We are a young company that supplies flying test craft to university robotics groups. Our first customers are waiting, and we need an indoor robotic blimp in their hands this season.

1. Helium-filled, for still air in heated halls. Five a year, all flown by users who will report back to us, so later changes must be quick to make.
2. It must fly ahead, back, sideways, up and down, and turn on the spot, each on its own command. In still air: 0.7 m/s ahead, 0.3 m/s in a climb, 25°/s in a turn.
3. It must stay within 12° of level at full thrust, in any mix of these motions.
4. Payload 50 g, looking down, fixed by four M2.5 screws on a 20 mm square and fed with 5 V.
5. With that payload aboard, it must be possible to retrim it after losing 2% of its gas, without a refill.
6. Half an hour of flight on one charge. The battery must come out without dismantling the craft.
7. Filled, it must pass a door 1.4 m wide and 2.0 m high, and fit a storage bay 3.0 m long.
8. Users run their own software on board and reach it by Wi-Fi. A pilot with a 2.4 GHz handset can take over. The craft measures its own height above the floor.
9. Thrust must be cut within 1 s of losing the radio link, and by a switch on the craft. Without power it must sink slowly, never rise to the roof.
10. Helpers must be able to hold and lead it without gripping the skin.
11. The maker is a general prototype and small-series workshop: machining, sheet work, moulding, casting, printing, woodwork, textiles and electronics assembly, with the usual catalogue suppliers.

The designer's answer:

**What the gas must carry**

Weight governs everything. Helium lifts about 1.02 kg/m³, and the door limits the width. A sphere has the least skin, but one of 1.77 m³ is 1.50 m across and jams in a 1.4 m door. I take a streamlined hull 2.54 m long and 1.18 m across, which holds the same 1.77 m³ and lifts 1.81 kg.

A hull one tenth smaller each way lifts 1.32 kg. Its skin takes 0.78 kg and leaves 0.53 kg, while everything else weighs 0.72 kg without ballast. So it can't be smaller.

**A skin of 125 g/m²**

The hull has 7.74 m² of surface, so each extra 10 g/m² costs 77 g, more than the payload. Solid film 0.25 mm thick, at about 300 g/m², would weigh 2.3 kg and never leave the floor. I choose a fabric of 0.05 mm polyurethane film outside and 0.2 mm open polyester scrim behind it: 0.97 kg without the laps. At 300 Pa the tension is at most 300 × 0.591 = 177 N/m, or 3.5 MPa if the film carried it alone.

Four gores are cut flat, welded with 20 mm laps and rounded by the gas. More gores would follow the curve better, but each adds a long seam that can leak. A formed cap closes each end, and the tail cap carries the screw valve.

**Four motions, four fixed thrusters**

Two tilting thrusters beside the basket would need servos, could not push sideways, and would turn the craft on a lever of about 0.1 m. Four fixed, reversible motors need no linkage. Surge pushes ahead, heave pushes up, and one motor at each end of a 1.6 m keel pushes sideways. The end pair turns the craft when opposed in thrust: 2 × 0.33 N × 0.8 m = 0.53 N m.

All four drive their propellers directly. Thrusts are estimates still to be tested.

- **Surge:** 0.65 N from a 64 mm propeller. It needs 4 mN m; the motor is rated for 9. At 0.7 m/s even a flat disc of the hull's section drags only about 0.35 N.
- **Bow and stern:** 0.33 N each from 51 mm propellers of opposite hands, needing 1.8 of 9 mN m.
- **Heave:** 2.3 N from a 152 mm propeller. At 11.1 V it needs 25 of 27 mN m, the thinnest margin of the four, so its heating at full throttle must still be checked. A 0.3 m/s climb takes about a tenth of that thrust; the rest can hold up a craft that has lost gas.

Each motor runs on two ball bearings. A turned aluminium extension puts the heave propeller 62 mm above the keel's axis, away from the tube, the mount and the leads.

**A stiff keel under a soft hull**

Motors fixed to the skin would tilt with every dent. I hang a carbon keel 920 mm below the hull's axis on four struts in two Vs. They end at eyes on glued patches 56 mm across. If one V carried the whole hanging 0.69 kg, each strut would pull 4.4 N. That is 25 N/m round a patch's edge, beside the 177 N/m from the gas.

The keel is 8 × 6 mm tube. The stern thruster overhangs its fitting by 525 mm, and 0.33 N bends the tip by about 1 mm. The same laminate in the struts' size, 4 × 2.5 mm, would bend thirteen times as far.

The surge motor hangs from a crossbar in the rear V, 86 mm above the keel. Its propeller clears the keel by 50 mm without a tall bracket.

**Staying level**

The hanging mass puts the centre of mass 0.69 × 0.95 / 1.82 = 0.36 m below the hull's axis, so the craft rights itself with 1.82 × 9.81 × 0.36 = 6.4 N m per radian.

- Full surge, 0.65 N × 0.834 m, lifts the nose 4.8°.
- Full heave, 2.3 N × 0.17 m ahead of the lift, adds 3.5°.
- Full side thrust, 0.66 N × 0.92 m, rolls it 5.4°.

Together that is about 10°. A full pack's 12.6 V would add a quarter to every thrust, which would make over 12° and put 31 mN m on the heave motor, so the flight board must read the pack's voltage and hold the motors to 11.1 V, which is 88% throttle on a full pack. This limit isn't in the model yet. The board also ramps each thrust over 3 s to limit swing.

Pleated card fins steady the heading. Pleats 18 mm deep give 0.25 mm card its stiffness.

**Trim by plates and discs**

The craft is trimmed 10 g heavy, so it sinks when the motors stop and hovers on 0.1 N. Eight stainless plates of 11 g lie under the battery, close to the centre of lift. Taking them out makes up for the payload or for lost gas. Eight 5.5 g discs on a post at the nose set the pitch, about half a degree each.

**Clamps and basket without tools**

At five craft a year no injection mould pays, and users will ask for changes. A dozen shapes are therefore sintered in PA12, which needs no supports and gives the basket its openwork free. The process asks for open ways for the powder and for play: clamp bores are 0.1 mm over the tube, glued ones 0.3 mm.

Keel and crossbar are roll-wrapped and can be drilled. An M2 screw through each slit sleeve and its tube sets place and direction and draws the sleeve shut. The struts are pultruded and would split if drilled, so they are glued or pinched. Trim pieces and fins are laser-cut; the tray is routed from phenolic laminate.

**Power, stop circuit and leads**

An 11.1 V, 1,500 mAh pack holds 16.7 Wh. At an average of 25 W, using 80% of it, that is 32 minutes. All four motors at full throttle take 7.6 A and would empty it in under 12 minutes. The power board has a 15 A fuse for all the motors, a fuse for each motor controller and a 5 V converter that also feeds the payload.

Transistors pass current to the motors only while the rocker switch on the basket is on and the flight board holds its run line high. That line drops 0.5 s after the link is lost. A small bought computer runs the users' software, and a distance sensor looks down through the floor.

No lead runs on the hull. Each motor plugs into an end of the basket, and its lead hangs in a loop that is tied to the keel.

**Putting it together, and service**

Thrusters, tray and basket are built on the bench. The basket and the heave, bow and stern thrusters slide onto the keel and are screwed. Struts follow, with the surge thruster on its crossbar. The hull is welded, tested for leaks, tied down by its cords and filled, as it rises without the 0.69 kg that will hang from it; then the fins are glued on, and four screws join frame and hull. With its strap opened, the battery lifts and comes out sideways past the keel.

**Check against the brief**

- Five a year, quick to change: met; no hard tooling for the printed pieces.
- Speeds ahead and in a climb: enough thrust by calculation; to be tested. Turn rate, sideways flight and powered descent: to be tested.
- Within 12°: about 10° by calculation once the motors are held to 11.1 V, over 12° on a full pack until then; to be tested.
- Payload of 50 g: met. Four or five plates come out for it, four M2.5 threads on a 20 mm square under the floor hold it, and a socket on the power board gives it 5 V at up to 0.5 A.
- Retrim after 2% gas loss with payload: barely enough ballast on estimated weights; to be tested. 50 + 36 = 86 g of the 90 g in plates; the longer hull loses a little more, so its plates must be counted again.
- Half an hour: 32 minutes at 25 W; to be tested. Battery access: met; 34 mm are free between pack and keel, and the pack with its pad is 17.5 mm thick.
- Door and bay: met. 1.18 m wide, 1.65 m from crown to lowest lead loop with the long tail cord gathered up, 2.69 m long with its cords, which leaves 0.31 m for the longer hull.
- Own software, Wi-Fi, pilot's override, height: provided for; to be tested. The distance sensor reads 4 m at best, so the customers must say how high they will fly; above that it needs a longer-ranged one.
- Cut-off within 1 s: set to 0.5 s after the link is lost, and the stop switch turns off the same transistors; both to be tested. Sinking without power: met only while it is trimmed 10 g heavy; if the payload comes off and its plates are not put back, the craft rises, as it does with the 126 g battery out. Each craft must therefore come with a 300 g mooring weight, a bag of steel shot on a strap, which is still to be added. With the battery and all 90 g of payload and plates out, the craft pulls up with 126 + 90 − 10 = 206 g. The weight hangs from the keel during such changes, and a helper lets the craft go only once it sinks without it.
- Leading by hand: met, by cords at nose, chin and tail.

The propellers are bare, to save weight, yet the stop switch is only 0.16 m from the heave propeller. All four need finger guards, and that need is missed. Still to be worked out are cages that cover both faces and the rim of each propeller, yet leave way for the leads and the clamp screws. With 4 g of ballast to spare, a longer hull must lift them: 10 mm more at its widest lifts 11 g and adds 5 g of skin, so every 6 g of guards takes 10 mm. Thrust must be measured with them on.

Weak spots still to be mended: the heave lead's loop hangs about 37 mm below the basket and touches down before it, as does any payload. The basket needs feet that reach below both; the longer hull must lift these too, and the customers must give their payload's height. Reversed, the heave propeller blows at the hull's belly and loses much of its push, so descent relies partly on the 10 g. If that proves too weak, the craft must be trimmed heavier, with one more plate.

Open, and not yet in the model below:
- guards and longer hull, which hold up its release.
- the 11.1 V limit, the mooring weight and the basket's feet, which must be there by then too.

design.py (build123d, millimetres) builds the pieces and their assembly, and ends with product, the parts list, where each made piece names the folder of its shop programs. Its other words: bodies: what moves as one, the first standing still; joins: how the copies of a body hold; joints: a tree, each at 0 in the pose drawn; holds_by: the pair that keeps a setting, or hand, or load; cables: drawn only; order: each copy with the way it comes from, and how far; show: about six seconds of the product at work; comes_out: pulls right out; yearly: how many are made in a year; spec: the ratings, loads, sizes and flows of such a product; drives: what moves each axis; tools: tool points with their payload; balances: it walks, flies, swims or balances. Part 1 of 3:

FILE: design.py
"""Indoor research blimp: a helium hull, a carbon keel on four struts, four fixed thrusters and an openwork gondola.

The nose points to +x, starboard is -y."""
from functools import cache
from math import asin, atan, cos, degrees, pi, radians, sin, tan

from build123d import *


# ---- Heights
GONDOLA_Z = 800  # underside of the gondola
KEEL_RISE = 97  # keel axis above that
HULL_RISE = 920  # hull axis above the keel
KEEL_Z = GONDOLA_Z + KEEL_RISE
HULL_Z = KEEL_Z + HULL_RISE

# ---- Envelope. Its profile is a chain of tangent arcs; a lean is the slope of the skin, positive toward the nose.
HULL_R, CROWN_X = 591, 65  # widest section
FORE_ARCS = [(1800, 12), (950, 50)]  # radius and last lean; a sphere closes the nose
AFT_ARCS = [(2900, -24), (1000, -51)]
FILM = 0.25
GORES, FIRST_SEAM = 4, 45  # angles round the hull count from the starboard beam, upward
SEAM_LAP, SEAM_STEP = 20, 0.3  # each gore reaches so far under its neighbour, from end to end, and steps down within so many degrees
GORE_NOSE_LEAN, NOSE_CAP_LEAN, TAIL_CAP_LEAN, TAIL_STEP = 76, 73, -49.8, 3  # the caps lap the gores by 19 and 21
VALVE_Z, VALVE_NECK, VALVE_BORE, VALVE_FLANGE, VALVE_FLANGE_T = 20, 16, 11, 30, 1
VALVE_PITCH, VALVE_THREAD, VALVE_TURN = 2, (4, 13), 2160  # the thread's ends above the skin, and the turn that frees the cap
TAIL_PATCH_D, TAIL_TAB_W, TAIL_TAB_L, TAIL_TAB_HOLE = 50, 16, 44, 6  # the tab's length counts from its fold to its hole
TAIL_FOLD_AT, TAIL_FOLD_R, TAIL_FOLD = 31, 5, 32  # distance below the valve, radius and angle
CORD_D, CORD_LOOP, CORD_KNOT, CORD_DRIFT = 4, 9, 5, 75

# ---- Trim. The gas lifts 1,810 g, at x = -107. Plates under the battery set the weight and discs on top of the nose the pitch
TRIM_PLATE, TRIM_PLATE_R, TRIM_PLATES = (72, 41, 0.5), 2, 8
TRIM_DISC_D, TRIM_DISC_T, TRIM_DISCS = 30, 1, 8
NOSE_POST_LEAN, NOSE_FOOT_D, NOSE_FOOT_T, NOSE_POST_H = 82, 40, 1, 14  # the post takes the whole screw, so that any number of discs is clamped

# ---- Anchor patches, two rows a side
PATCH_D, PATCH_T, PATCH_R = 56, 0.5, 590
PATCH_X, PATCH_PITCH = -275, 490
PATCH_ROWS = [(-40, 0), (12, -33)]  # angle round the hull, shift along it
EYE_FOOT, EYE_FOOT_T, EYE_T, EYE_H, EYE_R = (24, 12), 1, 2.4, 10, 3.6
CHIN_EYE_X, BACK_EYE = 960, (-1370, 62)

# ---- Pleated fins: station of the root's rear end, angle of the root, angle at which the fin stands, outline
FIN_T, PLEATS, PLEAT_DEPTH, FOLD_R = 0.25, 6, 18, 1
TAB_L, TAB_W, ROOT_GAP = 40, 16, 3
LOWER_FIN = (-1125, -60, -77, ((0, 90), (50, 155), (108, 208), (178, 255), (250, 273), (320, 266), (377, 222), (411, 148), (420, 0)))
UPPER_FIN = (-1283, 60, 60, ((0, 46), (28, 88), (68, 124), (120, 149), (180, 155), (234, 145), (287, 116), (344, 70), (400, 0)))

# ---- Keel frame of carbon tubes: the struts are pultruded, keel and crossbar roll-wrapped, so that they bear torsion and holes
KEEL_D, KEEL_BORE, TIP_X = 8, 6, 800
KEEL_END = TIP_X - 13
STRUT_D, STRUT_BORE = 4, 2.5
REAR_FITTING_X, FRONT_FITTING_X, FITTING_L = PATCH_X, 438, 30
SOCKET_FLOOR, SOCKET_DEPTH = 6.5, 12
END_REACH, TONGUE_T = 12, 3  # strut end: from its screw to the strut
BAR_D, BAR_BORE, BAR_RISE, BAR_SET_IN, BAR_CLAMP_L = 6, 4, 102, 7, 24

# ---- Printed clamps. On keel and crossbar an M2 screw goes through a slit sleeve and the tube: it sets place and direction, and draws the sleeve shut.
# The crossbar is pinned in two collars, whose ears pinch the rear struts. Every nut is sunk and glued
PLAY, GLUE_PLAY, COLLAR_WALL, LEAD_IN = 0.1, 0.3, 2.2, 0.4
SLEEVE_SPAN, SLEEVE_BOSS_D, SLEEVE_HOLE, CROSS_HOLE, FITTING_SCREW_X = 13, 7, 2.2, 2.1, -8  # the span is that from washer to nut
EAR, EAR_SPAN, SLIT, SCREW_OUT = 7.6, 9, 1.8, 4.3  # the slit stays open on a bore that is printed 0.25 large
CLAMP_SCREW_L, PINCH_SCREW_L = 16, 10
BAR_PIN, BAR_PIN_AT = (1.5, 10), 13  # from the strut's axis
M2_HOLE, M2_NUT_AF, NUT_SINK, M2_WASHER, M3_HOLE = 2.4, 4.1, 1.6, (5, 0.3), 3.4

# ---- Thrusters
SMALL = dict(d=18.2, h=11.4, base=15.7, stator=14, stack=4, shaft=1.5, stud=5, seat=7.5, mx=9, my=9, thread=2, deep=2.5, bearing=(2, 5, 2))  # outrunner 1404
LARGE = dict(d=27.9, h=16, base=25.6, stator=22, stack=4, shaft=5, stud=13, seat=11, mx=16, my=19, thread=3, deep=3, bearing=(3, 7, 3))  # outrunner 2204
BEARING_Z, BEARING_WALL = 0.8, 0.5  # two ball bearings in each stator
MOTOR_TURN = 45  # of the screw cross on its plate
PROP_SCREWS, PROP_HOLE, PROP_TAPPED, BELL_TOP = 5, 2.2, 2, 2.5  # two M2 holes in the small motor's bell
PLATE_T, HEAVE_PLATE_T = 4, 3.5  # these and the spinner's floor stop each screw 0.5 short of the depth that its motor allows
SURGE_DROP, SURGE_FACE, SURGE_COLLAR_L = 16, -2, 14
HEAVE_X, HEAVE_RISE, HEAVE_LEG_X, HEAVE_LEG_L, HEAVE_RIB_T = 63, 16, -18.5, 16, 4.6
TIP_COLLAR_L, TIP_NECK_W = 18, 12
HUB_D, SMALL_HUB_H, LARGE_HUB_H = 12, 4, 7
TIP_PROP, SURGE_PROP, HEAVE_PROP = (51, 48), (64, 50), (152, 76)  # diameter and pitch
HEAVE_BLADE_TURN = -74
SPINNER_H, SPINNER_FLOOR, SPINNER_WELL = 11, 2.5, 4.3
EXT_H, EXT_FOOT_D, EXT_FOOT_H, EXT_D, EXT_CONE_H = 30, 16, 3, 10, 5  # shaft extension of the heave motor
EXT_THREAD, EXT_PITCH, EXT_STUD, EXT_TAPPED, EXT_DRILLED = 5, 0.8, 14, 15, 18
EXT_RELIEF_D, EXT_RELIEF_W, EXT_CHAMFER, EXT_CROSS_D, EXT_CROSS_Z = 3.7, 2, 0.6, 2.5, 24
EXT_PILOT = 0.7  # depth of the recess that centres it on the bell's boss, with 0.02 of play

# ---- Gondola
GONDOLA_X, BASE_R, RIM_R, RIM_Z = -106, 62, 86, 78
WALL, FLOOR = 1.6, 1.5
FLARE = degrees(atan((RIM_R - BASE_R) / RIM_Z))
# Openwork: bearing from the nose, height, width, depth; the port half repeats it
OPENINGS = [(180, 17, 14, 13), (200, 23, 24, 15), (203, 46, 28, 14), (204, 64, 28, 12), (227, 30, 23, 24), (229, 59, 20, 19),
            (249, 27, 14, 22), (248, 58, 11, 21), (267, 19, 12, 14), (263, 42, 16, 15), (263, 64, 15, 13), (281, 22, 11, 19),
            (279, 43, 13, 14), (282, 62, 14, 16), (297, 29, 13, 23), (299, 59, 13, 19), (317, 20, 17, 15), (316, 42, 18, 15),
            (317, 63, 20, 14), (338, 28, 17, 22), (337, 58, 18, 22)]
SOCKET_X, SOCKET_Y, SOCKET_Z, SOCKET_BLOCK_H = 76, 3.5, 39, 16  # mouths of the two motor sockets at each end, where the leads leave
STOP_AT, STOP_PAD, STOP_PAD_OUT = (64, 18), (25, 19, 2), 0.3  # the stop switch takes the place of one opening on the port side
PAYLOAD_Y, PAYLOAD_HOLES = 12, (20, 20)  # four M2.5 threads for a payload under the floor, in the 20 x 20 pattern of small cameras and boards
RIM_LUGS, RIM_LUG = (220, 271), (10, 3)
PAD_W, PAD_L, PAD_OUT, PAD_T, PAD_SCREWS = 14, 23, 0.3, 3.4, (6, 17)  # measured down the wall from the rim
HANGER_L, HANGER_W, HANGER_T = 9, 11, 4

# ---- Inside the gondola, in its own coordinates
TRAY_Z, TRAY_T, TRAY_R, TRAY_HALF_L, TRAY_CORNER = 36, 1.5, 69, 53, 5
POSTS, POST_D, BOSS_Z, M25_HOLE = (90, 64), 8, 7.5, 2.7
INSERT_D, INSERT_L, INSERT_DEEP = 3.5, 4, 5  # the hole for an M2.5 heat-set insert; its knurl, 4 across, melts into the wall and is not drawn
TRAY_WINDOWS = [(2, 37, 58, 26), (0, -36, 46, 18), (-30, 0, 32, 20), (30, 0, 32, 20), (0, -18.8, 20, 3), (0, 18.8, 20, 3),
                (41, -43, 12, 8), (3, 59.5, 34, 6)]  # x, y, length, width: under the boards, under the battery, strap, and ways that pass the plugs
TRAY_WINDOW_R = 3
BATTERY, BATTERY_PAD = (105, 34, 16), (70, 32, 1.5)
CHEEK_X, CHEEK_Y, CHEEK_TOP = 53.5, 9.5, 52  # two ribs at each end of the basket stop the battery
STRAP_W, STRAP_T, STRAP_SPAN = 16, 1.2, 34.8
SPACER_H, BOARD_SCREW_L = 6, 12  # power board and computer stand above the full stack of trim plates, so that a plate that shifts meets no copper
DAMPER_H, BOARD_T, BOARD_CORNER = 2, 1.6, 2
COMPUTER_Y, COMPUTER, COMPUTER_HOLES, COMPUTER_HEADER = -37, (65, 30, 1.4), (58, 23), (19.05, -11.5)  # Raspberry Pi Zero pattern; the header is on its pins 1 to 10
POWER_Y, POWER_BOARD, POWER_HOLES = 38, (80, 34), (72, 26)
BATTERY_SOCKET, POWER_SOCKETS = (-34, 0), {"logic": (35, 0, 90, 4), "stop": (24, 12, 0, 2), "payload": (-27, 11, 180, 3)}  # on the power board
OUTLETS, OUTLET_X, OUTLET_PITCH, OUTLET_Y = ("surge", "stern", "bow", "heave"), 9, 6.5, -5.3
OUTLET_SOCKETS = [(OUTLET_X + k * OUTLET_PITCH, OUTLET_Y) for k in range(len(OUTLETS))]
FLIGHT_Y, FLIGHT_BOARD, FLIGHT_HOLES = -23, (58, 39), (30.5, 30.5)  # 30.5 flight controller pattern
FLIGHT_SOCKETS = {"power": (25, 2, 90, 4), "computer": (-25, -10, 90, 4), "receiver": (25, -10, 90, 3),
                  "surge": (-25, 13.5, 90, 2), "heave": (25, 13.5, 90, 2), "stern": (-5, 15.5, 0, 2), "bow": (5, 15.5, 0, 2)}  # x, y, turn, poles
# The height sensor's socket, the only one that supplies 3.3 V, is a JST ZH: its plug fits no 5 V socket, and no other plug fits it
SENSOR_SOCKET = (-25, 2.5, 90)  # x, y, turn
ZH_PITCH, ZH_SOCKET, ZH_PLUG, ZH_KEY = 1.5, (7.5, 3.5, 4.5), (7, 2.7, 5.6), (4, 0.8, 3)  # JST B4B-ZR with a ZHR-4 in it
PLUG_H, XT30_H = 8, 18  # JST PH and XT30; each socket is drawn as one with its plug
MR30, MR30_SOCKET_L, MR30_COVER_L, MR30_PLUG_L, MR30_NOSE_L, MR30_WALL = (11.9, 5), 10, 2, 8, 5, 0.7
XT30_PITCH, XT30_HOLE = 5, 1.8
CONTROLLER = (26, 12, 5)
CONTROLLERS = {"surge": (-31, 20), "heave": (31, 20), "stern": (-31, 7), "bow": (31, 7)}
RANGE_AT, RANGE_BOARD, RANGE_WINDOW = (-46, -10), (13, 18, 1.6), 7
RECEIVER_AT, RECEIVER = (46, -12), (11, 18, 4)
STOP_RIM, STOP_CUT, STOP_DEPTH, STOP_TILT, STOP_TAB, STOP_TABS = (21, 15, 2), (19.2, 13), 12.5, 10, (0.8, 4.8, 7.5), (0, 7)  # rocker switch 21 x 15

# ---- Leads
AWG22, AWG20, AWG16 = 1.6, 1.8, 2.6  # over their silicone: 0.33 mm2 for 5 A, 0.52 mm2 for 9 A and 1.3 mm2 for 20 A
LEAD_D, HEAVE_LEAD_D = 3.5, 3.9  # three wires of 22 and of 20 AWG, twisted
BUNDLE_D, AERIAL_D, TIE_W, TIE_T = 4, 2, 2.5, 1
LEAD_R = (KEEL_D + BUNDLE_D) / 2  # from the keel's axis
STERN_TIES, BOW_TIES, HEAVE_TIE = (-365, -740), (120, 395, 480, 740), 93
LOOP_TIE, AERIAL_TIE, SURGE_TIE, STRUT_TIE_UP = 16, 27, -254, 52  # these keep the slack loops and the aerial from the propellers

UP = (Align.CENTER, Align.CENTER, Align.MIN)
DOWN = (Align.CENTER, Align.CENTER, Align.MAX)
HULL = Pos(0, 0, HULL_Z)
KEEL = Pos(0, 0, KEEL_Z)
GONDOLA = Pos(GONDOLA_X, 0, GONDOLA_Z)


# ======== The hull's surface
@cache
def hull_arcs():
    """Centre, radius, first and last lean of each arc of the profile, from tail to nose."""
    arcs = []
    for run in (AFT_ARCS, FORE_ARCS + [(None, 90)]):
        x, r, lean = CROWN_X, HULL_R, 0
        for radius, end in run:
            radius = radius or r / cos(radians(lean))
            centre = (x - radius * sin(radians(lean)), r - radius * cos(radians(lean)))
            arcs.append((centre, radius, min(lean, end), max(lean, end)))
            x, r, lean = centre[0] + radius * sin(radians(end)), centre[1] + radius * cos(radians(end)), end
    return sorted(arcs, key=lambda arc: arc[2])


def profile(lean, lift=0):
    """Station and radius of the point that lies lift above the skin."""
    (x, r), radius, *_ = next(arc for arc in hull_arcs() if lean <= arc[3])
    return x + (radius + lift) * sin(radians(lean)), r + (radius + lift) * cos(radians(lean))


def lean_at(x):
    centre, radius, *_ = next(arc for arc in hull_arcs() if x <= profile(arc[3])[0])
    return degrees(asin((x - centre[0]) / radius))


TAIL_LEAN = AFT_ARCS[-1][1]
TAIL_X, NOSE_X = profile(TAIL_LEAN)[0], profile(90)[0]
TAIL_FACE_X, NOSE_R = TAIL_X - TAIL_STEP, hull_arcs()[-1][1]


def outward(angle):
    return Vector(0, -cos(radians(angle)), sin(radians(angle)))


def on_skin(x, angle, lift=0):
    """A plane that touches the hull, its x along the meridian and its z outward."""
    lean = lean_at(x)
    station, r = profile(lean, lift)
    normal = Vector(sin(radians(lean)), 0, 0) + outward(angle) * cos(radians(lean))
    along = Vector(cos(radians(lean)), 0, 0) - outward(angle) * sin(radians(lean))
    return Plane(Vector(station, 0, HULL_Z) + outward(angle) * r, along, normal)


def skin_under(point, way):
    """The plane of the skin where a line from point along way meets it."""
    for _ in range(12):
        skin = on_skin(point.X, degrees(atan((point.Z - HULL_Z) / -point.Y)))
        point += way * ((skin.origin - point).dot(skin.z_dir) / way.dot(skin.z_dir))
    return skin


def band(first, last, inner, outer):
    """Section of a layer that lies on the profile between two leans."""
    leans = [first, *(arc[3] for arc in hull_arcs() if first < arc[3] < last), last]
    with BuildSketch() as layer:
        with BuildLine():
            for lift in (inner, outer):
                for a, b in zip(leans, leans[1:]):
                    ThreePointArc(profile(a, lift), profile((a + b) / 2, lift), profile(b, lift))
            for lean in (first, last):
                Line(profile(lean, inner), profile(lean, outer))
        make_face()
    return layer.sketch


# ======== Envelope
def make_gore():
    """It is cut flat and rounded by the gas; it is drawn and formed in that filled shape"""
    nose_end = profile(GORE_NOSE_LEAN)[0]
    tuck = degrees(asin(SEAM_LAP / profile(TAIL_LEAN)[1])) + 1
    layers = [(-FILM, 0, SEAM_STEP, 360 / GORES), (-2 * FILM, 0, 0, SEAM_STEP), (-2 * FILM, -FILM, -tuck, 0)]  # panel, step and lap
    with BuildPart() as gore:
        for inner, outer, first, last in layers:
            with BuildSketch(Plane.XY.rotated((first, 0, 0))):
                add(band(TAIL_LEAN - 0.1, GORE_NOSE_LEAN + 1, inner, outer))
                with Locations((TAIL_X, 0)):
                    Rectangle(nose_end - TAIL_X, 2 * HULL_R, align=Align.MIN, mode=Mode.INTERSECT)
            revolve(axis=Axis.X, revolution_arc=last - first)
        split(bisect_by=Plane.XY.offset(-SEAM_LAP))
    return gore.part


def make_nose_cap():
    with BuildPart() as cap:
        revolve(band(NOSE_CAP_LEAN - 1, 90, 0, FILM), axis=Axis.X)
        split(bisect_by=Plane.YZ.offset(profile(NOSE_CAP_LEAN)[0]))
    return cap.part


def tail_dish(lift, lean):
    """Half the section of the tail's end from that lean on, grown by lift: the hull's last arc runs out into a flat face."""
    x, r = profile(TAIL_LEAN, lift)
    face = TAIL_FACE_X + FILM - lift
    with BuildSketch() as section:
        with BuildLine():
            ThreePointArc((x, r), profile((TAIL_LEAN + lean) / 2, lift), profile(lean, lift))
            Polyline(profile(lean, lift), (profile(lean, lift)[0], 0), (face, 0), (face, r - (x - face) * tan(radians(-TAIL_LEAN))), (x, r))
        make_face()
    return section.sketch


def make_tail_cap():
    """A dish of the skin; the valve is welded in from behind."""
    outside, room = tail_dish(FILM, TAIL_CAP_LEAN), tail_dish(0, TAIL_CAP_LEAN + 1)
    with BuildPart() as cap:
        revolve(outside, axis=Axis.X)
        revolve(room, axis=Axis.X, mode=Mode.SUBTRACT)
        with Locations(Plane.YZ.offset(TAIL_FACE_X) * Pos(0, VALVE_Z)):
            Cylinder((VALVE_NECK + GLUE_PLAY) / 2, TAIL_STEP, mode=Mode.SUBTRACT)
    return cap.part


TAIL_TONGUE = Pos(TAIL_FOLD_AT, 0, PATCH_T + TAIL_FOLD_R) * Rot(0, -TAIL_FOLD, 0) * Pos(0, 0, -PATCH_T - TAIL_FOLD_R)


def make_tail_tab():
    """Doubled skin: a load patch round the valve's neck spreads the cord's pull, and its tongue stands off along +x."""
    with BuildPart() as tab:
        with BuildSketch():
            Circle(TAIL_PATCH_D / 2)
            Rectangle(TAIL_FOLD_AT, TAIL_TAB_W, align=(Align.MIN, Align.CENTER))
            Circle((VALVE_NECK + GLUE_PLAY) / 2, mode=Mode.SUBTRACT)
        extrude(amount=PATCH_T)
        revolve(tab.faces().sort_by(Axis.X)[-1], Axis((TAIL_FOLD_AT, 0, PATCH_T + TAIL_FOLD_R), (0, -1, 0)), TAIL_FOLD)
        with BuildSketch(Plane(TAIL_TONGUE)):
            Rectangle(TAIL_TAB_L, TAIL_TAB_W, align=(Align.MIN, Align.CENTER))
            with Locations((TAIL_TAB_L, 0)):
                Circle(TAIL_TAB_W / 2)
                Circle(TAIL_TAB_HOLE / 2, mode=Mode.SUBTRACT)
        extrude(amount=PATCH_T)
    return tab.part


def insert_hole(depth):
    """Room under z = 0 for a heat-set insert, and beyond it for the screw's end."""
    with BuildPart() as room:
        Cylinder(INSERT_D / 2, INSERT_DEEP, align=DOWN)
        Cylinder(M25_HOLE / 2, depth, align=DOWN)
    return room.part


def make_nose_post():
    """Its foot lies on the nose cap, and the trim discs are screwed to its top."""
    hole = Pos(0, 0, NOSE_POST_H) * insert_hole(NOSE_POST_H - NOSE_FOOT_T)
    radius = NOSE_R + FILM
    with BuildPart() as post:
        with BuildSketch(Plane.XZ):
            with Locations((0, -radius)):
                Circle(radius + NOSE_FOOT_T)
            Rectangle(NOSE_FOOT_D / 2, NOSE_FOOT_D, align=(Align.MIN, Align.CENTER), mode=Mode.INTERSECT)
            Polygon((0, 0), (NOSE_FOOT_D / 2 - 2, 0), (POST_D / 2, NOSE_POST_H / 2), (POST_D / 2, NOSE_POST_H), (0, NOSE_POST_H), align=None)
            with Locations((0, -radius)):
                Circle(radius, mode=Mode.SUBTRACT)
        revolve(axis=Axis.Z)
        add(hole, mode=Mode.SUBTRACT)
    return post.part


def make_trim_disc():
    """5.5 g; each one lowers the nose by half a degree."""
    with BuildPart() as disc:
        Cylinder(TRIM_DISC_D / 2, TRIM_DISC_T, align=UP)
        Hole(M25_HOLE / 2)
    return disc.part


def make_anchor_patch():
    with BuildPart() as patch:
        with BuildSketch(Plane.YZ):
            with Locations((0, -PATCH_R)):
                Circle(PATCH_R + PATCH_T)
                Circle(PATCH_R, mode=Mode.SUBTRACT)
        extrude(amount=PATCH_D, both=True)
        Cylinder(PATCH_D / 2, PATCH_D, mode=Mode.INTERSECT)
    return patch.part


def make_anchor_eye():
    """A triangular ring on a foot: cords go through the window, a strut's screw through the apex."""
    half = EYE_FOOT[0] / 2 - 2
    with BuildPart() as eye:
        with BuildSketch():
            SlotOverall(*EYE_FOOT)
        extrude(amount=EYE_FOOT_T)
        with BuildSketch(Plane.XZ):
            Polygon((-half, EYE_FOOT_T), (half, EYE_FOOT_T), (0.8 * EYE_R, EYE_H + 0.6 * EYE_R), (-0.8 * EYE_R, EYE_H + 0.6 * EYE_R), align=None)
            with Locations((0, EYE_H)):
                Circle(EYE_R)
                Circle(M2_HOLE / 2, mode=Mode.SUBTRACT)
            Polygon((-0.6 * half, 2), (0.6 * half, 2), (0.25 * half, 6.5), (-0.25 * half, 6.5), align=None, mode=Mode.SUBTRACT)
        extrude(amount=EYE_T / 2, both=True)
    return eye.part


# ======== Fins
@cache
def fin_plane(fin):
    """x runs along the root's chord and y out along the span."""
    x, root, stands, outline = fin
    chord, rear = outline[-1][0], on_skin(x, root).origin
    front = on_skin(x + chord, root).origin
    for _ in range(8):
        front = on_skin(x + (front.X - x) * chord / (front - rear).length, root).origin
    return Plane(rear, front - rear, (front - rear).cross(outward(stands)))


@cache
def fin_folds(fin):
    """Foot of each crease, just clear of the skin, and for each pleat the plane of its glued tab's section and that section."""
    plane, pitch = fin_plane(fin), fin[3][-1][0] / PLEATS

    def skin(point, way):
        found = skin_under(plane.from_local_coords(point), plane.from_local_coords(way) - plane.origin)
        return plane.to_local_coords(found.origin), plane.to_local_coords(plane.origin + found.z_dir)

    span = Vector(0, 1, 0)
    feet = [skin(Vector(k * pitch, 0, PLEAT_DEPTH / 2 * (-1) ** k), span)[0] + span * ROOT_GAP for k in range(PLEATS + 1)]
    tabs = []
    for k, (a, b) in enumerate(zip(feet, feet[1:])):
        middle = (a + b) / 2
        side = (b - a).cross(span).normalized() * (-1) ** k
        touch, normal = skin(middle + side * TAB_W / 2, span)
        corner = middle + span * (((touch - middle).dot(normal) + FIN_T / 2) / span.dot(normal))
        section = Plane(corner, side, side.cross(normal))
        along = section.to_local_coords(corner + normal.cross(section.z_dir))
        tabs.append((section, [(0, 2 * ROOT_GAP), (0, 0), (along.X * TAB_W, along.Y * TAB_W)]))
    return feet, tabs


def folded(points):
    """Section of fin card that is folded along these points."""
    centre = Wire(FilletPolyline(*points, radius=FOLD_R + FIN_T / 2, mode=Mode.PRIVATE).edges())
    left, right = (centre.offset_2d(FIN_T / 2, side=side, closed=False) for side in (Side.LEFT, Side.RIGHT))
    ends = [Edge.make_line(left @ t, min(right @ 0, right @ 1, key=lambda p: (p - left @ t).length)) for t in (0, 1)]
    return Face(Wire([*left.edges(), *right.edges(), *ends]))


def fin_edge(fin):
    """The free edge, from the corner of the trailing edge over the tip to the root's front end."""
    front = fin_folds(fin)[0][-1]
    return [*fin[3][:-1], (front.X, front.Y)]


@cache
def pleated_fin(fin):
    feet, tabs = fin_folds(fin)
    edge = fin_edge(fin)
    creases = [feet[0] * 1.1 - feet[1] * 0.1, *feet[1:-1], feet[-1] * 1.1 - feet[-2] * 0.1]
    pleats = Plane.XZ * folded([(p.X, p.Z) for p in creases])
    sections = [plane * folded(points) for plane, points in tabs]
    with BuildPart() as sheet:
        extrude(pleats, amount=fin[3][-1][0], both=True)
        with BuildSketch():
            with BuildLine():
                Polyline(edge[0], *[(p.X, p.Y) for p in feet])
                Spline(*edge)
            make_face()
        extrude(amount=PLEAT_DEPTH, both=True, mode=Mode.INTERSECT)
        for section in sections:
            extrude(section, amount=TAB_L / 2, both=True)
    return sheet.part


def make_upper_fin():
    return pleated_fin(UPPER_FIN)


def make_right_fin():
    return pleated_fin(LOWER_FIN)


def make_left_fin():
    right = pleated_fin(LOWER_FIN)
    with BuildPart() as fin:
        mirror(right, about=Plane.XY)
    return fin.part


# ======== Clamps. The tube runs along x, the slit lies toward -z and the screw points to +y.
def sleeve_r(d):
    return (d + PLAY) / 2 + COLLAR_WALL


PINCH_Z = -STRUT_D / 2 - SCREW_OUT
SLEEVE_SCREW, SLEEVE_NUT = Pos(0, -SLEEVE_SPAN / 2) * Rot(90, 0, 0), Pos(0, SLEEVE_SPAN / 2) * Rot(-90, 0, 0)
PINCH_SCREW, PINCH_NUT = Pos(0, -EAR_SPAN / 2, PINCH_Z) * Rot(90, 0, 0), Pos(0, EAR_SPAN / 2 - NUT_SINK, PINCH_Z) * Rot(-90, 0, 0)


@cache
def nut_seat(hole=M2_HOLE, reach=EAR):
    """Room for an M2 nut that stands on z = 0, and for its screw."""
    with BuildPart() as room:
        with BuildSketch():
            RegularPolygon(M2_NUT_AF / 2, 6, major_radius=False)
        extrude(amount=3)
        Cylinder(hole / 2, reach, align=DOWN)
    return room.part


@cache
def bore(d, length, mouths):
    """A hole along +z, with a lead-in at its top or at both ends."""
    r = d / 2
    with BuildPart() as room:
        Cylinder(r, length, align=UP)
        with Locations((0, 0, length)):
            Cone(r, r + LEAD_IN, LEAD_IN, align=DOWN)
        if mouths == 2:
            Cone(r + LEAD_IN, r, LEAD_IN, align=UP)
    return room.part


@cache
def collar(d, length):
    with BuildPart() as body:
        Cylinder(sleeve_r(d), length, rotation=(0, 90, 0))
        chamfer(body.edges().filter_by(GeomType.CIRCLE), 0.5)
    return body.part


@cache
def collar_room(d, length):
    """Bore and slit."""
    hole = Plane.YZ.offset(-length / 2) * bore(d + PLAY, length, 2)
    with BuildPart() as room:
        add(hole)
        Box(length, SLIT, d / 2 + SCREW_OUT + EAR, align=DOWN)
    return room.part


def sleeve(place, d, length, screw_x=0):
    """The bodies and the rooms of a collar whose screw goes through the tube, so that washer and nut only press the nylon onto it."""
    with BuildPart() as boss:
        with Locations(SLEEVE_SCREW):
            Cylinder(SLEEVE_BOSS_D / 2, SLEEVE_SPAN + NUT_SINK, align=DOWN)
    across = place * Pos(screw_x, 0)
    return [place * collar(d, length), across * boss.part], [place * collar_room(d, length), across * SLEEVE_NUT * nut_seat(SLEEVE_HOLE, SLEEVE_SPAN)]


@cache
def socket(d, floor):
    """A boss along +z for a glued tube, whose end stands at floor."""
    with BuildPart() as boss:
        Cylinder(d / 2 + 1.8, floor + SOCKET_DEPTH, align=UP)
        chamfer(boss.edges().sort_by(Axis.Z)[-1], 0.4)
    return boss.part


def socket_room(d, floor):
    return Pos(0, 0, floor) * bore(d + GLUE_PLAY, SOCKET_DEPTH, 1)


# ======== Struts and their fittings
def beam(angle, side):
    """The angle round the hull on starboard (side -1) or port (1)."""
    return angle if side < 0 else 180 - angle


class Strut:
    """Runs from a keel fitting to the eye of a patch in the lower row."""

    def __init__(self, keel_x, patch_x, side):
        seat = on_skin(patch_x, beam(PATCH_ROWS[0][0], side), PATCH_T)
        self.foot, self.pin = Vector(keel_x, 0, KEEL_Z), seat.origin + seat.z_dir * EYE_H
        self.way = (self.pin - self.foot).normalized()
        self.length = (self.pin - self.foot).length - SOCKET_FLOOR - END_REACH
        across = seat.z_dir.cross(self.way).normalized()
        self.across = across if across.Z < 0 else -across  # the tongue lies on the eye's lower face
        self.eye = Plane(seat.origin, self.across.cross(seat.z_dir), seat.z_dir)
        self.tube = Location(Plane(self.foot + self.way * SOCKET_FLOOR, z_dir=self.way))
        self.end = Location(Plane(self.pin, -self.way, self.across))


REAR_STRUTS = [Strut(REAR_FITTING_X, PATCH_X, side) for side in (-1, 1)]
FRONT_STRUTS = [Strut(FRONT_FITTING_X, PATCH_X + 2 * PATCH_PITCH, side) for side in (-1, 1)]
STRUTS = REAR_STRUTS + FRONT_STRUTS
CROSSINGS = [s.foot + s.way * (BAR_RISE / s.way.Z) for s in REAR_STRUTS]  # of the crossbar and the rear struts
BAR_L = 2 * (CROSSINGS[1].Y - BAR_SET_IN)
BAR = Pos(CROSSINGS[0].X, 0, KEEL_Z + BAR_RISE)
BAR_COLLAR = Location(Plane((0, 0, 0), (0, REAR_STRUTS[0].way.Y, REAR_STRUTS[0].way.Z), (0, REAR_STRUTS[0].way.Z, -REAR_STRUTS[0].way.Y)))


def tube(d, inner, length):
    with BuildPart() as stock:
        with BuildSketch():
            Circle(d / 2)
            Circle(inner / 2, mode=Mode.SUBTRACT)
        extrude(amount=length)
    return stock.part


def drilled_tube(d, inner, length, holes):
    """It lies along x, and all its holes along y; it is bought cut and drilled"""
    stock = Plane.YZ.offset(-length / 2) * tube(d, inner, length)
    with BuildPart() as drilled:
        add(stock)
        for x, size in holes:
            with Locations(Plane.XZ * Pos(x, 0)):
                Hole(size / 2)
    return drilled.part


def make_keel():
    return drilled_tube(KEEL_D, KEEL_BORE, 2 * KEEL_END, [(place.position.X, CROSS_HOLE) for place, held in SLEEVES.values() if held == "Keel-1"])


def make_crossbar():
    return drilled_tube(BAR_D, BAR_BORE, BAR_L, [(0, CROSS_HOLE), *((side * (CROSSINGS[1].Y - BAR_PIN_AT), BAR_PIN[0] + PLAY) for side in (-1, 1))])


def make_strut_end():
    """The screw's axis is z, and the strut leaves along +x."""
    neck = Plane.YZ.offset(END_REACH - 1.5)
    boss, room, seat = neck * socket(STRUT_D, 1.5), neck * socket_room(STRUT_D, 1.5), nut_seat()
    with BuildPart() as end:
        with BuildSketch(Plane.XY.offset(EYE_T / 2)):
            Circle(EYE_R)
            Polygon((0, -EYE_R), (END_REACH + 4, -2.5), (END_REACH + 4, 2.5), (0, EYE_R), align=None)
        extrude(amount=TONGUE_T)
        add(boss)
        add(room, mode=Mode.SUBTRACT)
        with Locations((0, 0, EYE_T / 2 + TONGUE_T - NUT_SINK)):
            add(seat, mode=Mode.SUBTRACT)
    return end.part


def keel_fitting(struts):
    places = [Plane((0, 0, 0), z_dir=s.way) for s in struts]
    body, rooms = sleeve(Pos(), KEEL_D, FITTING_L, FITTING_SCREW_X)
    body += [p * socket(STRUT_D, SOCKET_FLOOR) for p in places]
    rooms += [p * socket_room(STRUT_D, SOCKET_FLOOR) for p in places]
    with BuildPart() as fitting:
        add(body)
        add(rooms, mode=Mode.SUBTRACT)
    return fitting.part


def make_rear_fitting():
    return keel_fitting(REAR_STRUTS)


def make_front_fitting():
    return keel_fitting(FRONT_STRUTS)


def make_bar_clamp():
    """Grips a rear strut; the crossbar is glued and pinned in its socket, which points to +y."""
    with BuildPart() as ears:
        with BuildSketch(Plane.XZ.offset(-EAR_SPAN / 2)):
            with Locations((0, PINCH_Z)):
                Circle(EAR / 2)
                Rectangle(EAR, SCREW_OUT + 1, align=(Align.CENTER, Align.MIN))
        extrude(amount=EAR_SPAN)
    body = [BAR_COLLAR * collar(STRUT_D, BAR_CLAMP_L), BAR_COLLAR * ears.part, Plane.ZX.offset(1) * socket(BAR_D, BAR_SET_IN - 1)]
    rooms = [BAR_COLLAR * collar_room(STRUT_D, BAR_CLAMP_L), BAR_COLLAR * PINCH_NUT * nut_seat(), Plane.ZX * socket_room(BAR_D, BAR_SET_IN)]
    with BuildPart() as clamp:
        add(body)
        add(rooms, mode=Mode.SUBTRACT)
        with Locations(Plane.YZ * Pos(BAR_PIN_AT, 0)):
            Cylinder((BAR_PIN[0] + PLAY) / 2, BAR_PIN[1], mode=Mode.SUBTRACT)
    return clamp.part


# ======== Motor mounts. A motor stands on its place and points along that place's z.
SURGE_COLLAR = Location(Plane((0, 0, 0), (0, -1, 0), (0, 0, -1)))
SURGE_SEAT = Location(Plane((SURGE_FACE, 0, -SURGE_DROP), (0, 1, 0), (-1, 0, 0))) * Rot(0, 0, MOTOR_TURN)
HEAVE_COLLAR = Pos(HEAVE_LEG_X, 0, 0)
HEAVE_SEAT = Pos(0, 0, HEAVE_RISE) * Rot(0, 0, MOTOR_TURN)
TIP_COLLAR = Pos(KEEL_END - TIP_X - TIP_COLLAR_L / 2, 0, 0)
TIP_SEAT = Location(Plane((0, PLATE_T / 2, 0), (1, 0, 0), (0, 1, 0))) * Rot(0, 0, MOTOR_TURN)


def motor_holes(motor):
    return [(motor["mx"] / 2, 0), (-motor["mx"] / 2, 0), (0, motor["my"] / 2), (0, -motor["my"] / 2)]


def motor_plate(motor, thickness, hole, opening):
    """The plate under a motor's base, and the room for its four screws and the shaft's end."""
    with BuildPart() as plate:
        Cylinder(motor["d"] / 2, thickness, align=DOWN)
    with BuildPart() as room:
        with Locations(*motor_holes(motor)):
            Cylinder(hole / 2, thickness, align=DOWN)
        Cylinder(opening / 2, thickness, align=DOWN)
    return plate.part, room.part


def make_surge_mount():
    """Hangs the surge motor under the middle of the crossbar, pointing aft."""
    plate, holes = motor_plate(SMALL, PLATE_T, M2_HOLE, 4)
    body, rooms = sleeve(SURGE_COLLAR, BAR_D, SURGE_COLLAR_L)
    with BuildPart() as mount:
        add([*body, SURGE_SEAT * plate])
        with Locations((SURGE_FACE + PLATE_T / 2, 0, 0)):
            Box(PLATE_T, SURGE_COLLAR_L - 2, SURGE_DROP, align=DOWN)
        add([*rooms, SURGE_SEAT * holes], mode=Mode.SUBTRACT)
    return mount.part


def make_heave_mount():
    """Stands the heave motor on the keel; the leg is behind the motor and the rib runs between its screws, so that a key reaches them."""
    plate, holes = motor_plate(LARGE, HEAVE_PLATE_T, M3_HOLE, 6)
    body, rooms = sleeve(HEAVE_COLLAR, KEEL_D, HEAVE_LEG_L)
    low, under, front = KEEL_D / 2 + 1, HEAVE_RISE - HEAVE_PLATE_T, HEAVE_LEG_X + HEAVE_LEG_L / 2
    with BuildPart() as mount:
        add([*body, HEAVE_SEAT * plate])
        with BuildSketch():
            with Locations((HEAVE_LEG_X, 0)):
                RectangleRounded(HEAVE_LEG_L - 1.5, 9, 2)
        extrude(amount=HEAVE_RISE)
        with BuildSketch(Plane.XZ):
            Polygon((HEAVE_LEG_X, low), (front + 3, low), (LARGE["seat"], under), (HEAVE_LEG_X, under), align=None)
        extrude(amount=HEAVE_RIB_T / 2, both=True)
        add([*rooms, HEAVE_SEAT * holes], mode=Mode.SUBTRACT)
    return mount.part


def make_tip_mount():
    """Caps an end of the keel, which comes from -x; its motor points to port."""
    plate, holes = motor_plate(SMALL, PLATE_T, M2_HOLE, 4)
    body, rooms = sleeve(TIP_COLLAR, KEEL_D, TIP_COLLAR_L)
    stop = KEEL_END - TIP_X
    with BuildPart() as mount:
        add([*body, TIP_SEAT * plate])
        with Locations(Plane.YZ.offset(stop - 0.5)):
            Cone(sleeve_r(KEEL_D), KEEL_D / 2, 3, align=UP)
        Box(0.5 - stop, PLATE_T, TIP_NECK_W, align=(Align.MAX, Align.CENTER, Align.CENTER))
        add([*rooms, TIP_SEAT * holes], mode=Mode.SUBTRACT)
    return mount.part


def make_shaft_extension():
    """Screws onto the heave motor's M5 shaft and lifts the propeller above the gondola; a pin in the cross hole tightens it."""
    r, stud, top = EXT_D / 2, EXT_THREAD / 2, EXT_H + EXT_STUD
    with BuildPart() as extension:
        with BuildSketch(Plane.XZ):
            Polygon((0, -EXT_PILOT), (EXT_FOOT_D / 2, -EXT_PILOT), (EXT_FOOT_D / 2, EXT_FOOT_H), (r, EXT_FOOT_H + EXT_CONE_H), (r, EXT_H),
                    (EXT_RELIEF_D / 2, EXT_H), (EXT_RELIEF_D / 2, EXT_H + EXT_RELIEF_W), (stud, EXT_H + EXT_RELIEF_W),
                    (stud, top - EXT_CHAMFER), (stud - EXT_CHAMFER, top), (0, top), align=None)
        revolve(axis=Axis.Z)
        Cylinder(LARGE["seat"] / 2, EXT_PILOT, align=DOWN, mode=Mode.SUBTRACT)
        Cylinder(stud, EXT_TAPPED, align=UP, mode=Mode.SUBTRACT)
        Cylinder((EXT_THREAD - EXT_PITCH) / 2, EXT_DRILLED, align=UP, mode=Mode.SUBTRACT)
        with Locations((0, 0, EXT_CROSS_Z)):
            Cylinder(EXT_CROSS_D / 2, EXT_FOOT_D, rotation=(0, 90, 0), mode=Mode.SUBTRACT)
    return extension.part


def make_spinner():
    """The propeller's two screws pass through it; the motor's shaft centres it."""
    with BuildPart() as spinner:
        with BuildSketch(Plane.XZ):
            with BuildLine():
                Polyline((0, SPINNER_H), (0, 0), (HUB_D / 2, 0), (HUB_D / 2, SPINNER_H - HUB_D / 2))
                RadiusArc((HUB_D / 2, SPINNER_H - HUB_D / 2), (0, SPINNER_H), -HUB_D / 2)
            make_face()
        revolve(axis=Axis.Z)
        with BuildSketch(Plane.XY.offset(SPINNER_FLOOR)):
            SlotCenterToCenter(PROP_SCREWS, SPINNER_WELL)
        extrude(amount=SPINNER_H, mode=Mode.SUBTRACT)
        with GridLocations(PROP_SCREWS, 0, 2, 1):
            Hole(PROP_HOLE / 2)
        Cylinder((SMALL["shaft"] + PLAY) / 2, SPINNER_FLOOR, align=UP, mode=Mode.SUBTRACT)
    return spinner.part


# ======== Gondola
def on_wall(bearing, z):
    """A plane on the basket's outside: x runs round it, y up the wall and z outward."""
    return Rot(0, 0, bearing) * Location(Plane((BASE_R + z * tan(radians(FLARE)), 0, z), (0, 1, 0), (cos(radians(FLARE)), 0, -sin(radians(FLARE)))))


PAD = on_wall(0, RIM_Z) * Pos(0, 0, PAD_OUT)
PAD_HOLES = [PAD * Pos(0, -down, 0) for down in PAD_SCREWS]
HANGER_COLLAR = Pos(RIM_R + 2, 0, KEEL_RISE) * Rot(180, 0, 0)
STOP = on_wall(*STOP_AT) * Pos(0, 0, STOP_PAD_OUT) * Rot(0, 0, 90)
MOTOR_SOCKETS = {name: Location(Plane((end * SOCKET_X, side * SOCKET_Y, SOCKET_Z), (0, 0, 1), (end, 0, 0)))
                 for name, end, side in (("surge", -1, 1), ("heave", 1, 1), ("stern", -1, -1), ("bow", 1, -1))}


def corners(pitch, y=0, z=0):
    return [Pos(sx * pitch[0] / 2, y + sy * pitch[1] / 2, z) for sx in (-1, 1) for sy in (-1, 1)]


def mr30_section(grow):
    """Outline of an MR30 housing; the round side keys it."""
    with BuildSketch() as section:
        Rectangle(MR30[0] + 2 * grow, MR30[1] + 2 * grow)
        fillet(section.vertices().group_by(Axis.X)[0], 2.2 + grow)
    return section.sketch


def make_gondola():
    inset = WALL / cos(radians(FLARE))
    seat = nut_seat()
    backs = [place * Pos(0, 0, -MR30_SOCKET_L) for place in MOTOR_SOCKETS.values()]
    pocket, mouth = mr30_section(GLUE_PLAY / 2), mr30_section(GLUE_PLAY / 2 + LEAD_IN)
    bosses = [(corners(POSTS), TRAY_Z, insert_hole(2 * INSERT_L)), (corners(FLIGHT_HOLES, FLIGHT_Y), BOSS_Z, insert_hole(BOSS_Z - FLOOR)),
              (corners(PAYLOAD_HOLES, PAYLOAD_Y), BOSS_Z, insert_hole(BOSS_Z))]
    with BuildPart() as basket:
        with BuildSketch(Plane.XZ) as section:
            Polygon((0, 0), (BASE_R, 0), (RIM_R, RIM_Z), (RIM_R - inset, RIM_Z), (BASE_R + FLOOR * tan(radians(FLARE)) - inset, FLOOR), (0, FLOOR), align=None)
            chamfer(section.vertices().group_by(Axis.Y)[0].sort_by(Axis.X)[-1], 0.5)
        revolve(axis=Axis.Z)
        for turn in (0, 180):
            for bearing, z, width, depth in OPENINGS:
                place = on_wall(bearing + turn, z)
                if (place.position - STOP.position).length > STOP_PAD[1]:
                    with BuildSketch(Plane(place).offset(WALL)):
                        Ellipse(width / 2, depth / 2)
                    extrude(amount=-4 * WALL, mode=Mode.SUBTRACT)
            for bearing in RIM_LUGS:
                with Locations(on_wall(bearing + turn, RIM_Z) * Pos(0, 0, -WALL / 2 - 0.05)):
                    Box(RIM_LUG[0], 2 * RIM_LUG[1], WALL - 0.3)
            with BuildSketch(Plane(Rot(0, 0, turn) * PAD * Rot(0, -90, 0))):
                Polygon((0, -1), (-PAD_T, -1), (-PAD_T, 1 - PAD_L), (-PAD_OUT - WALL / 2, -PAD_L - 2), (0, -PAD_L), align=None)
            extrude(amount=PAD_W / 2, both=True)
            add([Rot(0, 0, turn) * hole * Pos(0, 0, NUT_SINK - PAD_T) * Rot(180, 0, 0) * seat for hole in PAD_HOLES], mode=Mode.SUBTRACT)
            for side in (-1, 1):
                with BuildSketch(Plane(Rot(0, 0, turn) * Pos(0, side * CHEEK_Y) * Rot(90, 0, 0))):
                    Polygon((CHEEK_X, TRAY_Z), *[(on_wall(0, z).position.X - inset, z) for z in (TRAY_Z, CHEEK_TOP)],
                            (CHEEK_X + 1, CHEEK_TOP), (CHEEK_X, CHEEK_TOP - 1), align=None)
                extrude(amount=WALL / 2, both=True)
            with BuildSketch(Plane(Rot(0, 0, turn) * Location(Plane.YZ.offset(SOCKET_X)) * Pos(0, SOCKET_Z))):
                RectangleRounded(2 * CHEEK_Y, SOCKET_BLOCK_H, 2)
            extrude(amount=-MR30_SOCKET_L)
        for back in backs:
            extrude(back * pocket, amount=MR30_SOCKET_L, mode=Mode.SUBTRACT)
            extrude(back * mouth, amount=LEAD_IN, taper=45, mode=Mode.SUBTRACT)
        with Locations(STOP):
            Box(*STOP_PAD, align=DOWN)
            Box(STOP_CUT[0] + 0.2, STOP_CUT[1], STOP_DEPTH, mode=Mode.SUBTRACT)
        for places, top, hole in bosses:
            with Locations(*places):
                Cylinder(POST_D / 2, top, align=UP)
                with Locations((0, 0, FLOOR)):
                    Cone(POST_D / 2 + 1.2, POST_D / 2, 1.2, align=UP)
                with Locations((0, 0, top)):
                    add(hole, mode=Mode.SUBTRACT)
        with Locations(RANGE_AT):
            Cylinder(RANGE_WINDOW / 2, FLOOR, align=UP, mode=Mode.SUBTRACT)  # the height sensor looks down through it
    return basket.part


def make_gondola_hanger():
    """Clamps the keel, and its leg is screwed to a pad at the basket's end; drawn in the gondola's coordinates."""
    body, rooms = sleeve(HANGER_COLLAR, KEEL_D, HANGER_L)
    foot_in, foot_out, knee_in, knee_out = ((PAD * Pos(0, y, z)).position for y in (-PAD_L, 0) for z in (0, HANGER_T))
    top = KEEL_RISE - KEEL_D / 2 - 0.5
    with BuildPart() as hanger:
        with BuildSketch(Plane.XZ):
            Polygon(*[(p.X, p.Z) for p in (knee_in, foot_in, foot_out, knee_out)], (RIM_R + 5.5, top), (RIM_R - 1.5, top), (knee_in.X, knee_in.Z + 3), align=None)
        extrude(amount=HANGER_W / 2, both=True)
        add(body)
        add(rooms, mode=Mode.SUBTRACT)
        with Locations(*PAD_HOLES):
            Cylinder(M2_HOLE / 2, HANGER_T, align=UP, mode=Mode.SUBTRACT)
    return hanger.part


TRAY_HOLES = [*corners(POSTS), *corners(COMPUTER_HOLES, COMPUTER_Y), *corners(POWER_HOLES, POWER_Y)]


def make_tray():
    with BuildPart() as tray:
        with BuildSketch() as outline:
            Circle(TRAY_R)
            Rectangle(2 * TRAY_HALF_L, 3 * TRAY_R, mode=Mode.INTERSECT)
            fillet(outline.vertices(), TRAY_CORNER)
            for x, y, length, width in TRAY_WINDOWS:
                with Locations((x, y)):
                    RectangleRounded(length, width, min(TRAY_WINDOW_R, width / 2 - 0.1), mode=Mode.SUBTRACT)
        extrude(amount=TRAY_T)
        with Locations(*TRAY_HOLES):
            Hole(M25_HOLE / 2)
    return tray.part


def make_trim_plate():
    """11 g of ballast under the battery; the strap runs in its two notches."""
    with BuildPart() as plate:
        with BuildSketch():
            RectangleRounded(*TRIM_PLATE[:2], TRIM_PLATE_R)
            with GridLocations(0, STRAP_SPAN + STRAP_W, 1, 2):
                RectangleRounded(STRAP_W + 2, STRAP_W, 1, mode=Mode.SUBTRACT)
        extrude(amount=TRIM_PLATE[2])
    return plate.part


def bare_board(size, holes, thickness=BOARD_T):
    with BuildPart() as board:
        with BuildSketch():
            RectangleRounded(*size, BOARD_CORNER)
            with GridLocations(*holes, 2, 2):
                Circle(M25_HOLE / 2, mode=Mode.SUBTRACT)
        extrude(amount=thickness)
    return board.part


def make_power_board():
    blank = bare_board(POWER_BOARD, POWER_HOLES)
    with BuildPart() as board:
        add(blank)
        with Locations(BATTERY_SOCKET, *OUTLET_SOCKETS):
            with GridLocations(0, XT30_PITCH, 1, 2):
                Hole(XT30_HOLE / 2)
    return board.part


def make_flight_board():
    return bare_board(FLIGHT_BOARD, FLIGHT_HOLES)


# ======== Bought units
def bearing_heights(m):
    return BEARING_Z, m["h"] - BELL_TOP - 0.5 - m["bearing"][2]


def make_motor_base(m):
    _, outer, width = m["bearing"]
    lower, upper = bearing_heights(m)
    with BuildPart() as base:
        with BuildSketch():
            Circle(m["base"] / 2)
            with PolarLocations(m["base"] / 2, 4, 45):
                Circle(m["base"] * 0.17, mode=Mode.SUBTRACT)
        extrude(amount=m["deep"])
        Cylinder(outer / 2 + BEARING_WALL, upper + width, align=UP)
        with Locations(*motor_holes(m)):
            Cylinder(m["thread"] / 2, 3 * m["deep"], mode=Mode.SUBTRACT)
        Hole(outer / 2 - BEARING_WALL)
        with Locations((0, 0, 0), (0, 0, upper)):
            Cylinder(outer / 2, lower + width, align=UP, mode=Mode.SUBTRACT)
    return base.part


def make_motor_bearing(m):
    """Its two shields lie a little below the rings."""
    inner, outer, width = m["bearing"]
    with BuildPart() as bearing:
        with BuildSketch(Plane.XZ):
            with Locations(((inner + outer) / 4, width / 2)):
                Rectangle((outer - inner) / 2, width)
                with GridLocations(0, width, 1, 2):
                    Rectangle((outer - inner) / 4, 0.3, mode=Mode.SUBTRACT)
        revolve(axis=Axis.Z)
    return bearing.part


def make_motor_windings(m):
    with BuildPart() as stator:
        with Locations((0, 0, (m["deep"] + m["h"] - 2.6) / 2)):
            Cylinder(m["stator"] / 2, m["stack"])
            Cylinder(m["stator"] / 2 - 1, m["h"] - 3.4 - m["deep"])
            Cylinder(m["bearing"][1] / 2 + BEARING_WALL, m["h"], mode=Mode.SUBTRACT)
            with PolarLocations(m["stator"] * 0.42, 12):
                Box(m["stator"] * 0.3, m["stator"] * 0.04, m["h"], mode=Mode.SUBTRACT)
    return stator.part

def make_motor_bell(m):
    with BuildPart() as bell:
        with BuildSketch(Plane.XY.offset(m["deep"] + 0.5)):
            Circle(m["d"] / 2)
            Circle(m["stator"] / 2 + 0.25, mode=Mode.SUBTRACT)
        extrude(amount=m["h"] - m["deep"] - 1.5)
        with BuildSketch(Plane.XY.offset(m["h"] - BELL_TOP)):
            Circle(m["d"] / 2)
            with PolarLocations((m["seat"] + m["stator"]) / 4 + 0.3, 6, 30):
                RectangleRounded((m["stator"] - m["seat"]) / 2 - 0.6, m["stator"] * 0.22, m["stator"] * 0.04, mode=Mode.SUBTRACT)
        extrude(amount=1.5)
        chamfer(bell.edges().group_by(Axis.Z)[-1].sort_by(SortBy.LENGTH)[-1], 0.6)
        with Locations((0, 0, m["h"])):
            Cylinder(m["seat"] / 2 - 0.01, BELL_TOP, align=DOWN)
            chamfer(bell.edges().group_by(Axis.Z)[-1], 0.2)
            if m is SMALL:
                with GridLocations(PROP_SCREWS, 0, 2, 1):
                    Cylinder(1, PROP_TAPPED, align=DOWN, mode=Mode.SUBTRACT)
            Cylinder(m["shaft"] / 2, m["stud"], align=UP)
        with Locations((0, 0, 0.2)):
            Cylinder(m["bearing"][0] / 2 - 0.01, m["h"] - 1, align=UP)
            Cylinder(m["bearing"][0] / 2 + 0.6, BEARING_Z - 0.25, align=UP)  # retaining clip
        chamfer(bell.edges().group_by(Axis.Z)[-1], m["shaft"] * 0.1)
    return bell.part


def make_propeller(size, motor, hand=1):
    diameter, pitch = size
    hub = SMALL_HUB_H if motor is SMALL else LARGE_HUB_H
    stations = [(HUB_D / 2 - 2, 1.2 * hub, 25)]  # radius, chord, blade angle
    stations += [(f * diameter / 2, c * diameter, min(degrees(atan(pitch / (pi * f * diameter))), 24)) for f, c in ((0.35, 0.12), (0.6, 0.125), (0.85, 0.09), (0.995, 0.035))]
    sections = [Plane.YZ.offset(r) * Pos(0, hub / 2) * Rot(0, 0, hand * angle)
                * Wire([Edge.make_three_point_arc((-chord / 2, 0), (0, face * (0.3 + chord / 30)), (chord / 2, 0)) for face in (1, -1)])
                for r, chord, angle in stations]
    blade = Solid.make_loft(sections)
    with BuildPart() as propeller:
        Cylinder(HUB_D / 2, hub, align=UP)
        with PolarLocations(0, 2):
            add(blade)
        Hole((motor["shaft"] + PLAY) / 2)
        if motor is SMALL:
            with GridLocations(PROP_SCREWS, 0, 2, 1):
                Hole(PROP_HOLE / 2)
    return propeller.part


def make_valve_body():
    with BuildPart() as body:
        with Locations((0, 0, -FILM)):
            Cylinder(VALVE_FLANGE / 2, VALVE_FLANGE_T, align=DOWN)
            Cylinder(VALVE_NECK / 2, FILM + VALVE_THREAD[1], align=UP)
        Hole(VALVE_BORE / 2)
    return body.part


def make_valve_cap():
    with BuildPart() as cap:
        with Locations((0, 0, VALVE_THREAD[0])):
            Cylinder(VALVE_NECK / 2 + 2.5, 11, align=UP)
            chamfer(cap.edges().sort_by(Axis.Z)[-1], 1)
            with PolarLocations(VALVE_NECK / 2 + 3, 12):
                Cylinder(1.2, 11, align=UP, mode=Mode.SUBTRACT)
            Cylinder(VALVE_NECK / 2, VALVE_THREAD[1] - VALVE_THREAD[0], align=UP, mode=Mode.SUBTRACT)
    return cap.part


VALVE = Location(Plane((TAIL_FACE_X, 0, HULL_Z + VALVE_Z), (0, 0, -1), (-1, 0, 0)))
CORD_TOP = (VALVE * TAIL_TONGUE * Pos(TAIL_TAB_L + (TAIL_TAB_HOLE - CORD_D) / 2 - 0.02 + CORD_LOOP, 0, PATCH_T / 2)).position


def make_tail_cord():
    """A loop through the tail's tab, a knot, the hanging part and a stopper knot."""
    knot, end = Vector(0, 0, -CORD_LOOP - 2), Vector(-CORD_DRIFT, 0, CORD_KNOT - CORD_TOP.Z)
    with BuildPart() as cord:
        with BuildLine() as path:
            ThreePointArc(knot, (knot + end) / 2 - Vector(CORD_DRIFT / 5, 0, 0), end)
        with BuildSketch(Plane(knot, z_dir=path.line % 0)):
            Circle(CORD_D / 2)
        sweep()
        Torus(CORD_LOOP, CORD_D / 2, rotation=(90, 0, 0))
        with Locations(knot, end):
            Sphere(CORD_KNOT)
    return cord.part


def rounded_block(size, radius):
    with BuildPart() as block:
        Box(*size, align=UP)
        fillet(block.edges().filter_by(Axis.X), radius)
    return block.part


def make_battery_pad():
    with BuildPart() as pad:
        with BuildSketch():
            RectangleRounded(*BATTERY_PAD[:2], TRIM_PLATE_R)
        extrude(amount=BATTERY_PAD[2])
    return pad.part


def make_strap():
    """Goes round the battery, the trim plates and the tray; the tray's underside is z = 0."""
    height = BATTERY_Z + BATTERY[2] - TRAY_Z
    with BuildPart() as strap:
        with BuildSketch(Plane.YZ):
            with Locations((0, height / 2)):
                RectangleRounded(STRAP_SPAN + 2 * STRAP_T, height + 2 * STRAP_T, STRAP_T + 0.1)
                Rectangle(STRAP_SPAN, height, mode=Mode.SUBTRACT)
        extrude(amount=STRAP_W / 2, both=True)
    return strap.part


def make_computer():
    board = bare_board(COMPUTER[:2], COMPUTER_HOLES, COMPUTER[2])
    with BuildPart() as computer:
        add(board)
        for x, y, size in ((4, 0, (12, 12, 1.2)), (24, 0, (12, 12, 1.4)), (20, 11.5, (11, 7, 3.3)), (-9, 12, (8, 5.6, 2.8)), (-21, 12, (8, 5.6, 2.8)),
                           (-30, 0, (4, 16, 1.2)), (*COMPUTER_HEADER, (12.7, 5.1, 8.5))):  # processor, card holder, three ports, camera socket, header
            with Locations((x, y, COMPUTER[2])):
                Box(*size, align=UP)
    return computer.part


def make_range_sensor():
    with BuildPart() as sensor:
        Box(*RANGE_BOARD, align=UP)
        Box(4.9, 2.5, 1.4, align=DOWN)
    return sensor.part


@cache
def make_connector(poles):
    """JST PH socket with its plug in it; the slot in its side keys the plug."""
    with BuildPart() as connector:
        Box(2 * poles + 1.9, 4.5, 6, align=UP)
        Box(2 * poles + 1.4, 3.6, PLUG_H, align=UP)
        with Locations((0, 2.25, 2)):
            Box(2 * poles - 3, 0.9, 4, align=UP, mode=Mode.SUBTRACT)
    return connector.part


def make_sensor_connector():
    """JST ZH socket with its plug in it; the slot in its side keys the plug."""
    with BuildPart() as connector:
        Box(*ZH_SOCKET, align=UP)
        Box(*ZH_PLUG, align=UP)
        with Locations((0, ZH_SOCKET[1] / 2, ZH_SOCKET[2])):
            Box(*ZH_KEY, align=DOWN, mode=Mode.SUBTRACT)
    return connector.part


def make_power_connector():
    """XT30 socket with its plug in it; the round side keys the plug."""
    with BuildPart() as connector:
        with BuildSketch() as outline:
            Rectangle(10.2, 5.2)
            fillet(outline.vertices().group_by(Axis.X)[0], 2.4)
        extrude(amount=XT30_H)
    return connector.part


def make_motor_socket():
    """MR30, female; its mouth is z = 0, and the cover over its solder cups stops it in the basket's wall."""
    shell, cover, recess = mr30_section(0), Pos(0, 0, -MR30_SOCKET_L) * mr30_section(MR30_WALL), mr30_section(-MR30_WALL)
    with BuildPart() as housing:
        extrude(shell, amount=-MR30_SOCKET_L)
        extrude(cover, amount=-MR30_COVER_L)
        extrude(recess, amount=-MR30_NOSE_L, mode=Mode.SUBTRACT)
    return housing.part


def make_motor_plug():
    """MR30, male."""
    grip, nose = mr30_section(0), mr30_section(-MR30_WALL)
    with BuildPart() as plug:
        extrude(grip, amount=MR30_PLUG_L)
        extrude(nose, amount=-MR30_NOSE_L)
    return plug.part


def make_stop_housing():
    """The rim lies on the panel, z = 0, and a wedge at each end snaps behind it."""
    length, width = STOP_CUT
    with BuildPart() as housing:
        with BuildSketch():
            RectangleRounded(*STOP_RIM[:2], 1)
        extrude(amount=STOP_RIM[2])
        chamfer(housing.faces().sort_by(Axis.Z)[-1].edges(), 0.5)
        Box(length - 0.3, width - 0.3, STOP_DEPTH, align=DOWN)
        with BuildSketch(Plane.XZ):
            Polygon((length / 2 - 0.2, -0.8), (length / 2 + 0.55, -2.9), (length / 2 - 0.2, -8), align=None)
            mirror(about=Plane.YZ)
        extrude(amount=0.22 * width, both=True)
        with Locations((0, 0, -4.6)):
            Box(length - 2.3, width - 1.7, STOP_DEPTH, align=UP, mode=Mode.SUBTRACT)
        with Locations((0, 0, STOP_RIM[2] / 2)):
            Cylinder(0.65, width - 0.8, rotation=(90, 0, 0), mode=Mode.SUBTRACT)
        with Locations(*[(x, 0, -STOP_DEPTH) for x in STOP_TABS]):
            Box(*STOP_TAB, align=DOWN)
    return housing.part


def make_stop_rocker():
    """It tips about y."""
    r, dip = STOP_CUT[0] / 2 - 1.3, 1.3
    rise = dip + r * tan(radians(STOP_TILT))
    with BuildPart() as rocker:
        with BuildSketch(Plane.XZ):
            Circle(r)
            Polygon((0, dip), (-r, rise), (-r, -2), (r, -2), (r, rise), align=None, mode=Mode.INTERSECT)
        extrude(amount=STOP_CUT[1] / 2 - 1, both=True)
        Cylinder(0.6, STOP_CUT[1] - 0.9, rotation=(90, 0, 0))
    return rocker.part


def make_cable_tie(d, lead=BUNDLE_D):
    """Round a tube that runs along x, and a lead on its -y side."""
    reach = (d + lead) / 2
    with BuildPart() as tie:
        with BuildSketch(Plane.YZ):
            for grow, mode in ((TIE_T, Mode.ADD), (0, Mode.SUBTRACT)):
                Circle(d / 2 + grow, mode=mode)
                with Locations((-reach / 2, 0)):
                    SlotCenterToCenter(reach, lead + 2 * grow, mode=mode)
        extrude(amount=TIE_W / 2, both=True)
        with Locations((0, 0, -d / 2 - TIE_T / 2)):
            Box(4.7, 5, 3.6, align=DOWN)
    return tie.part
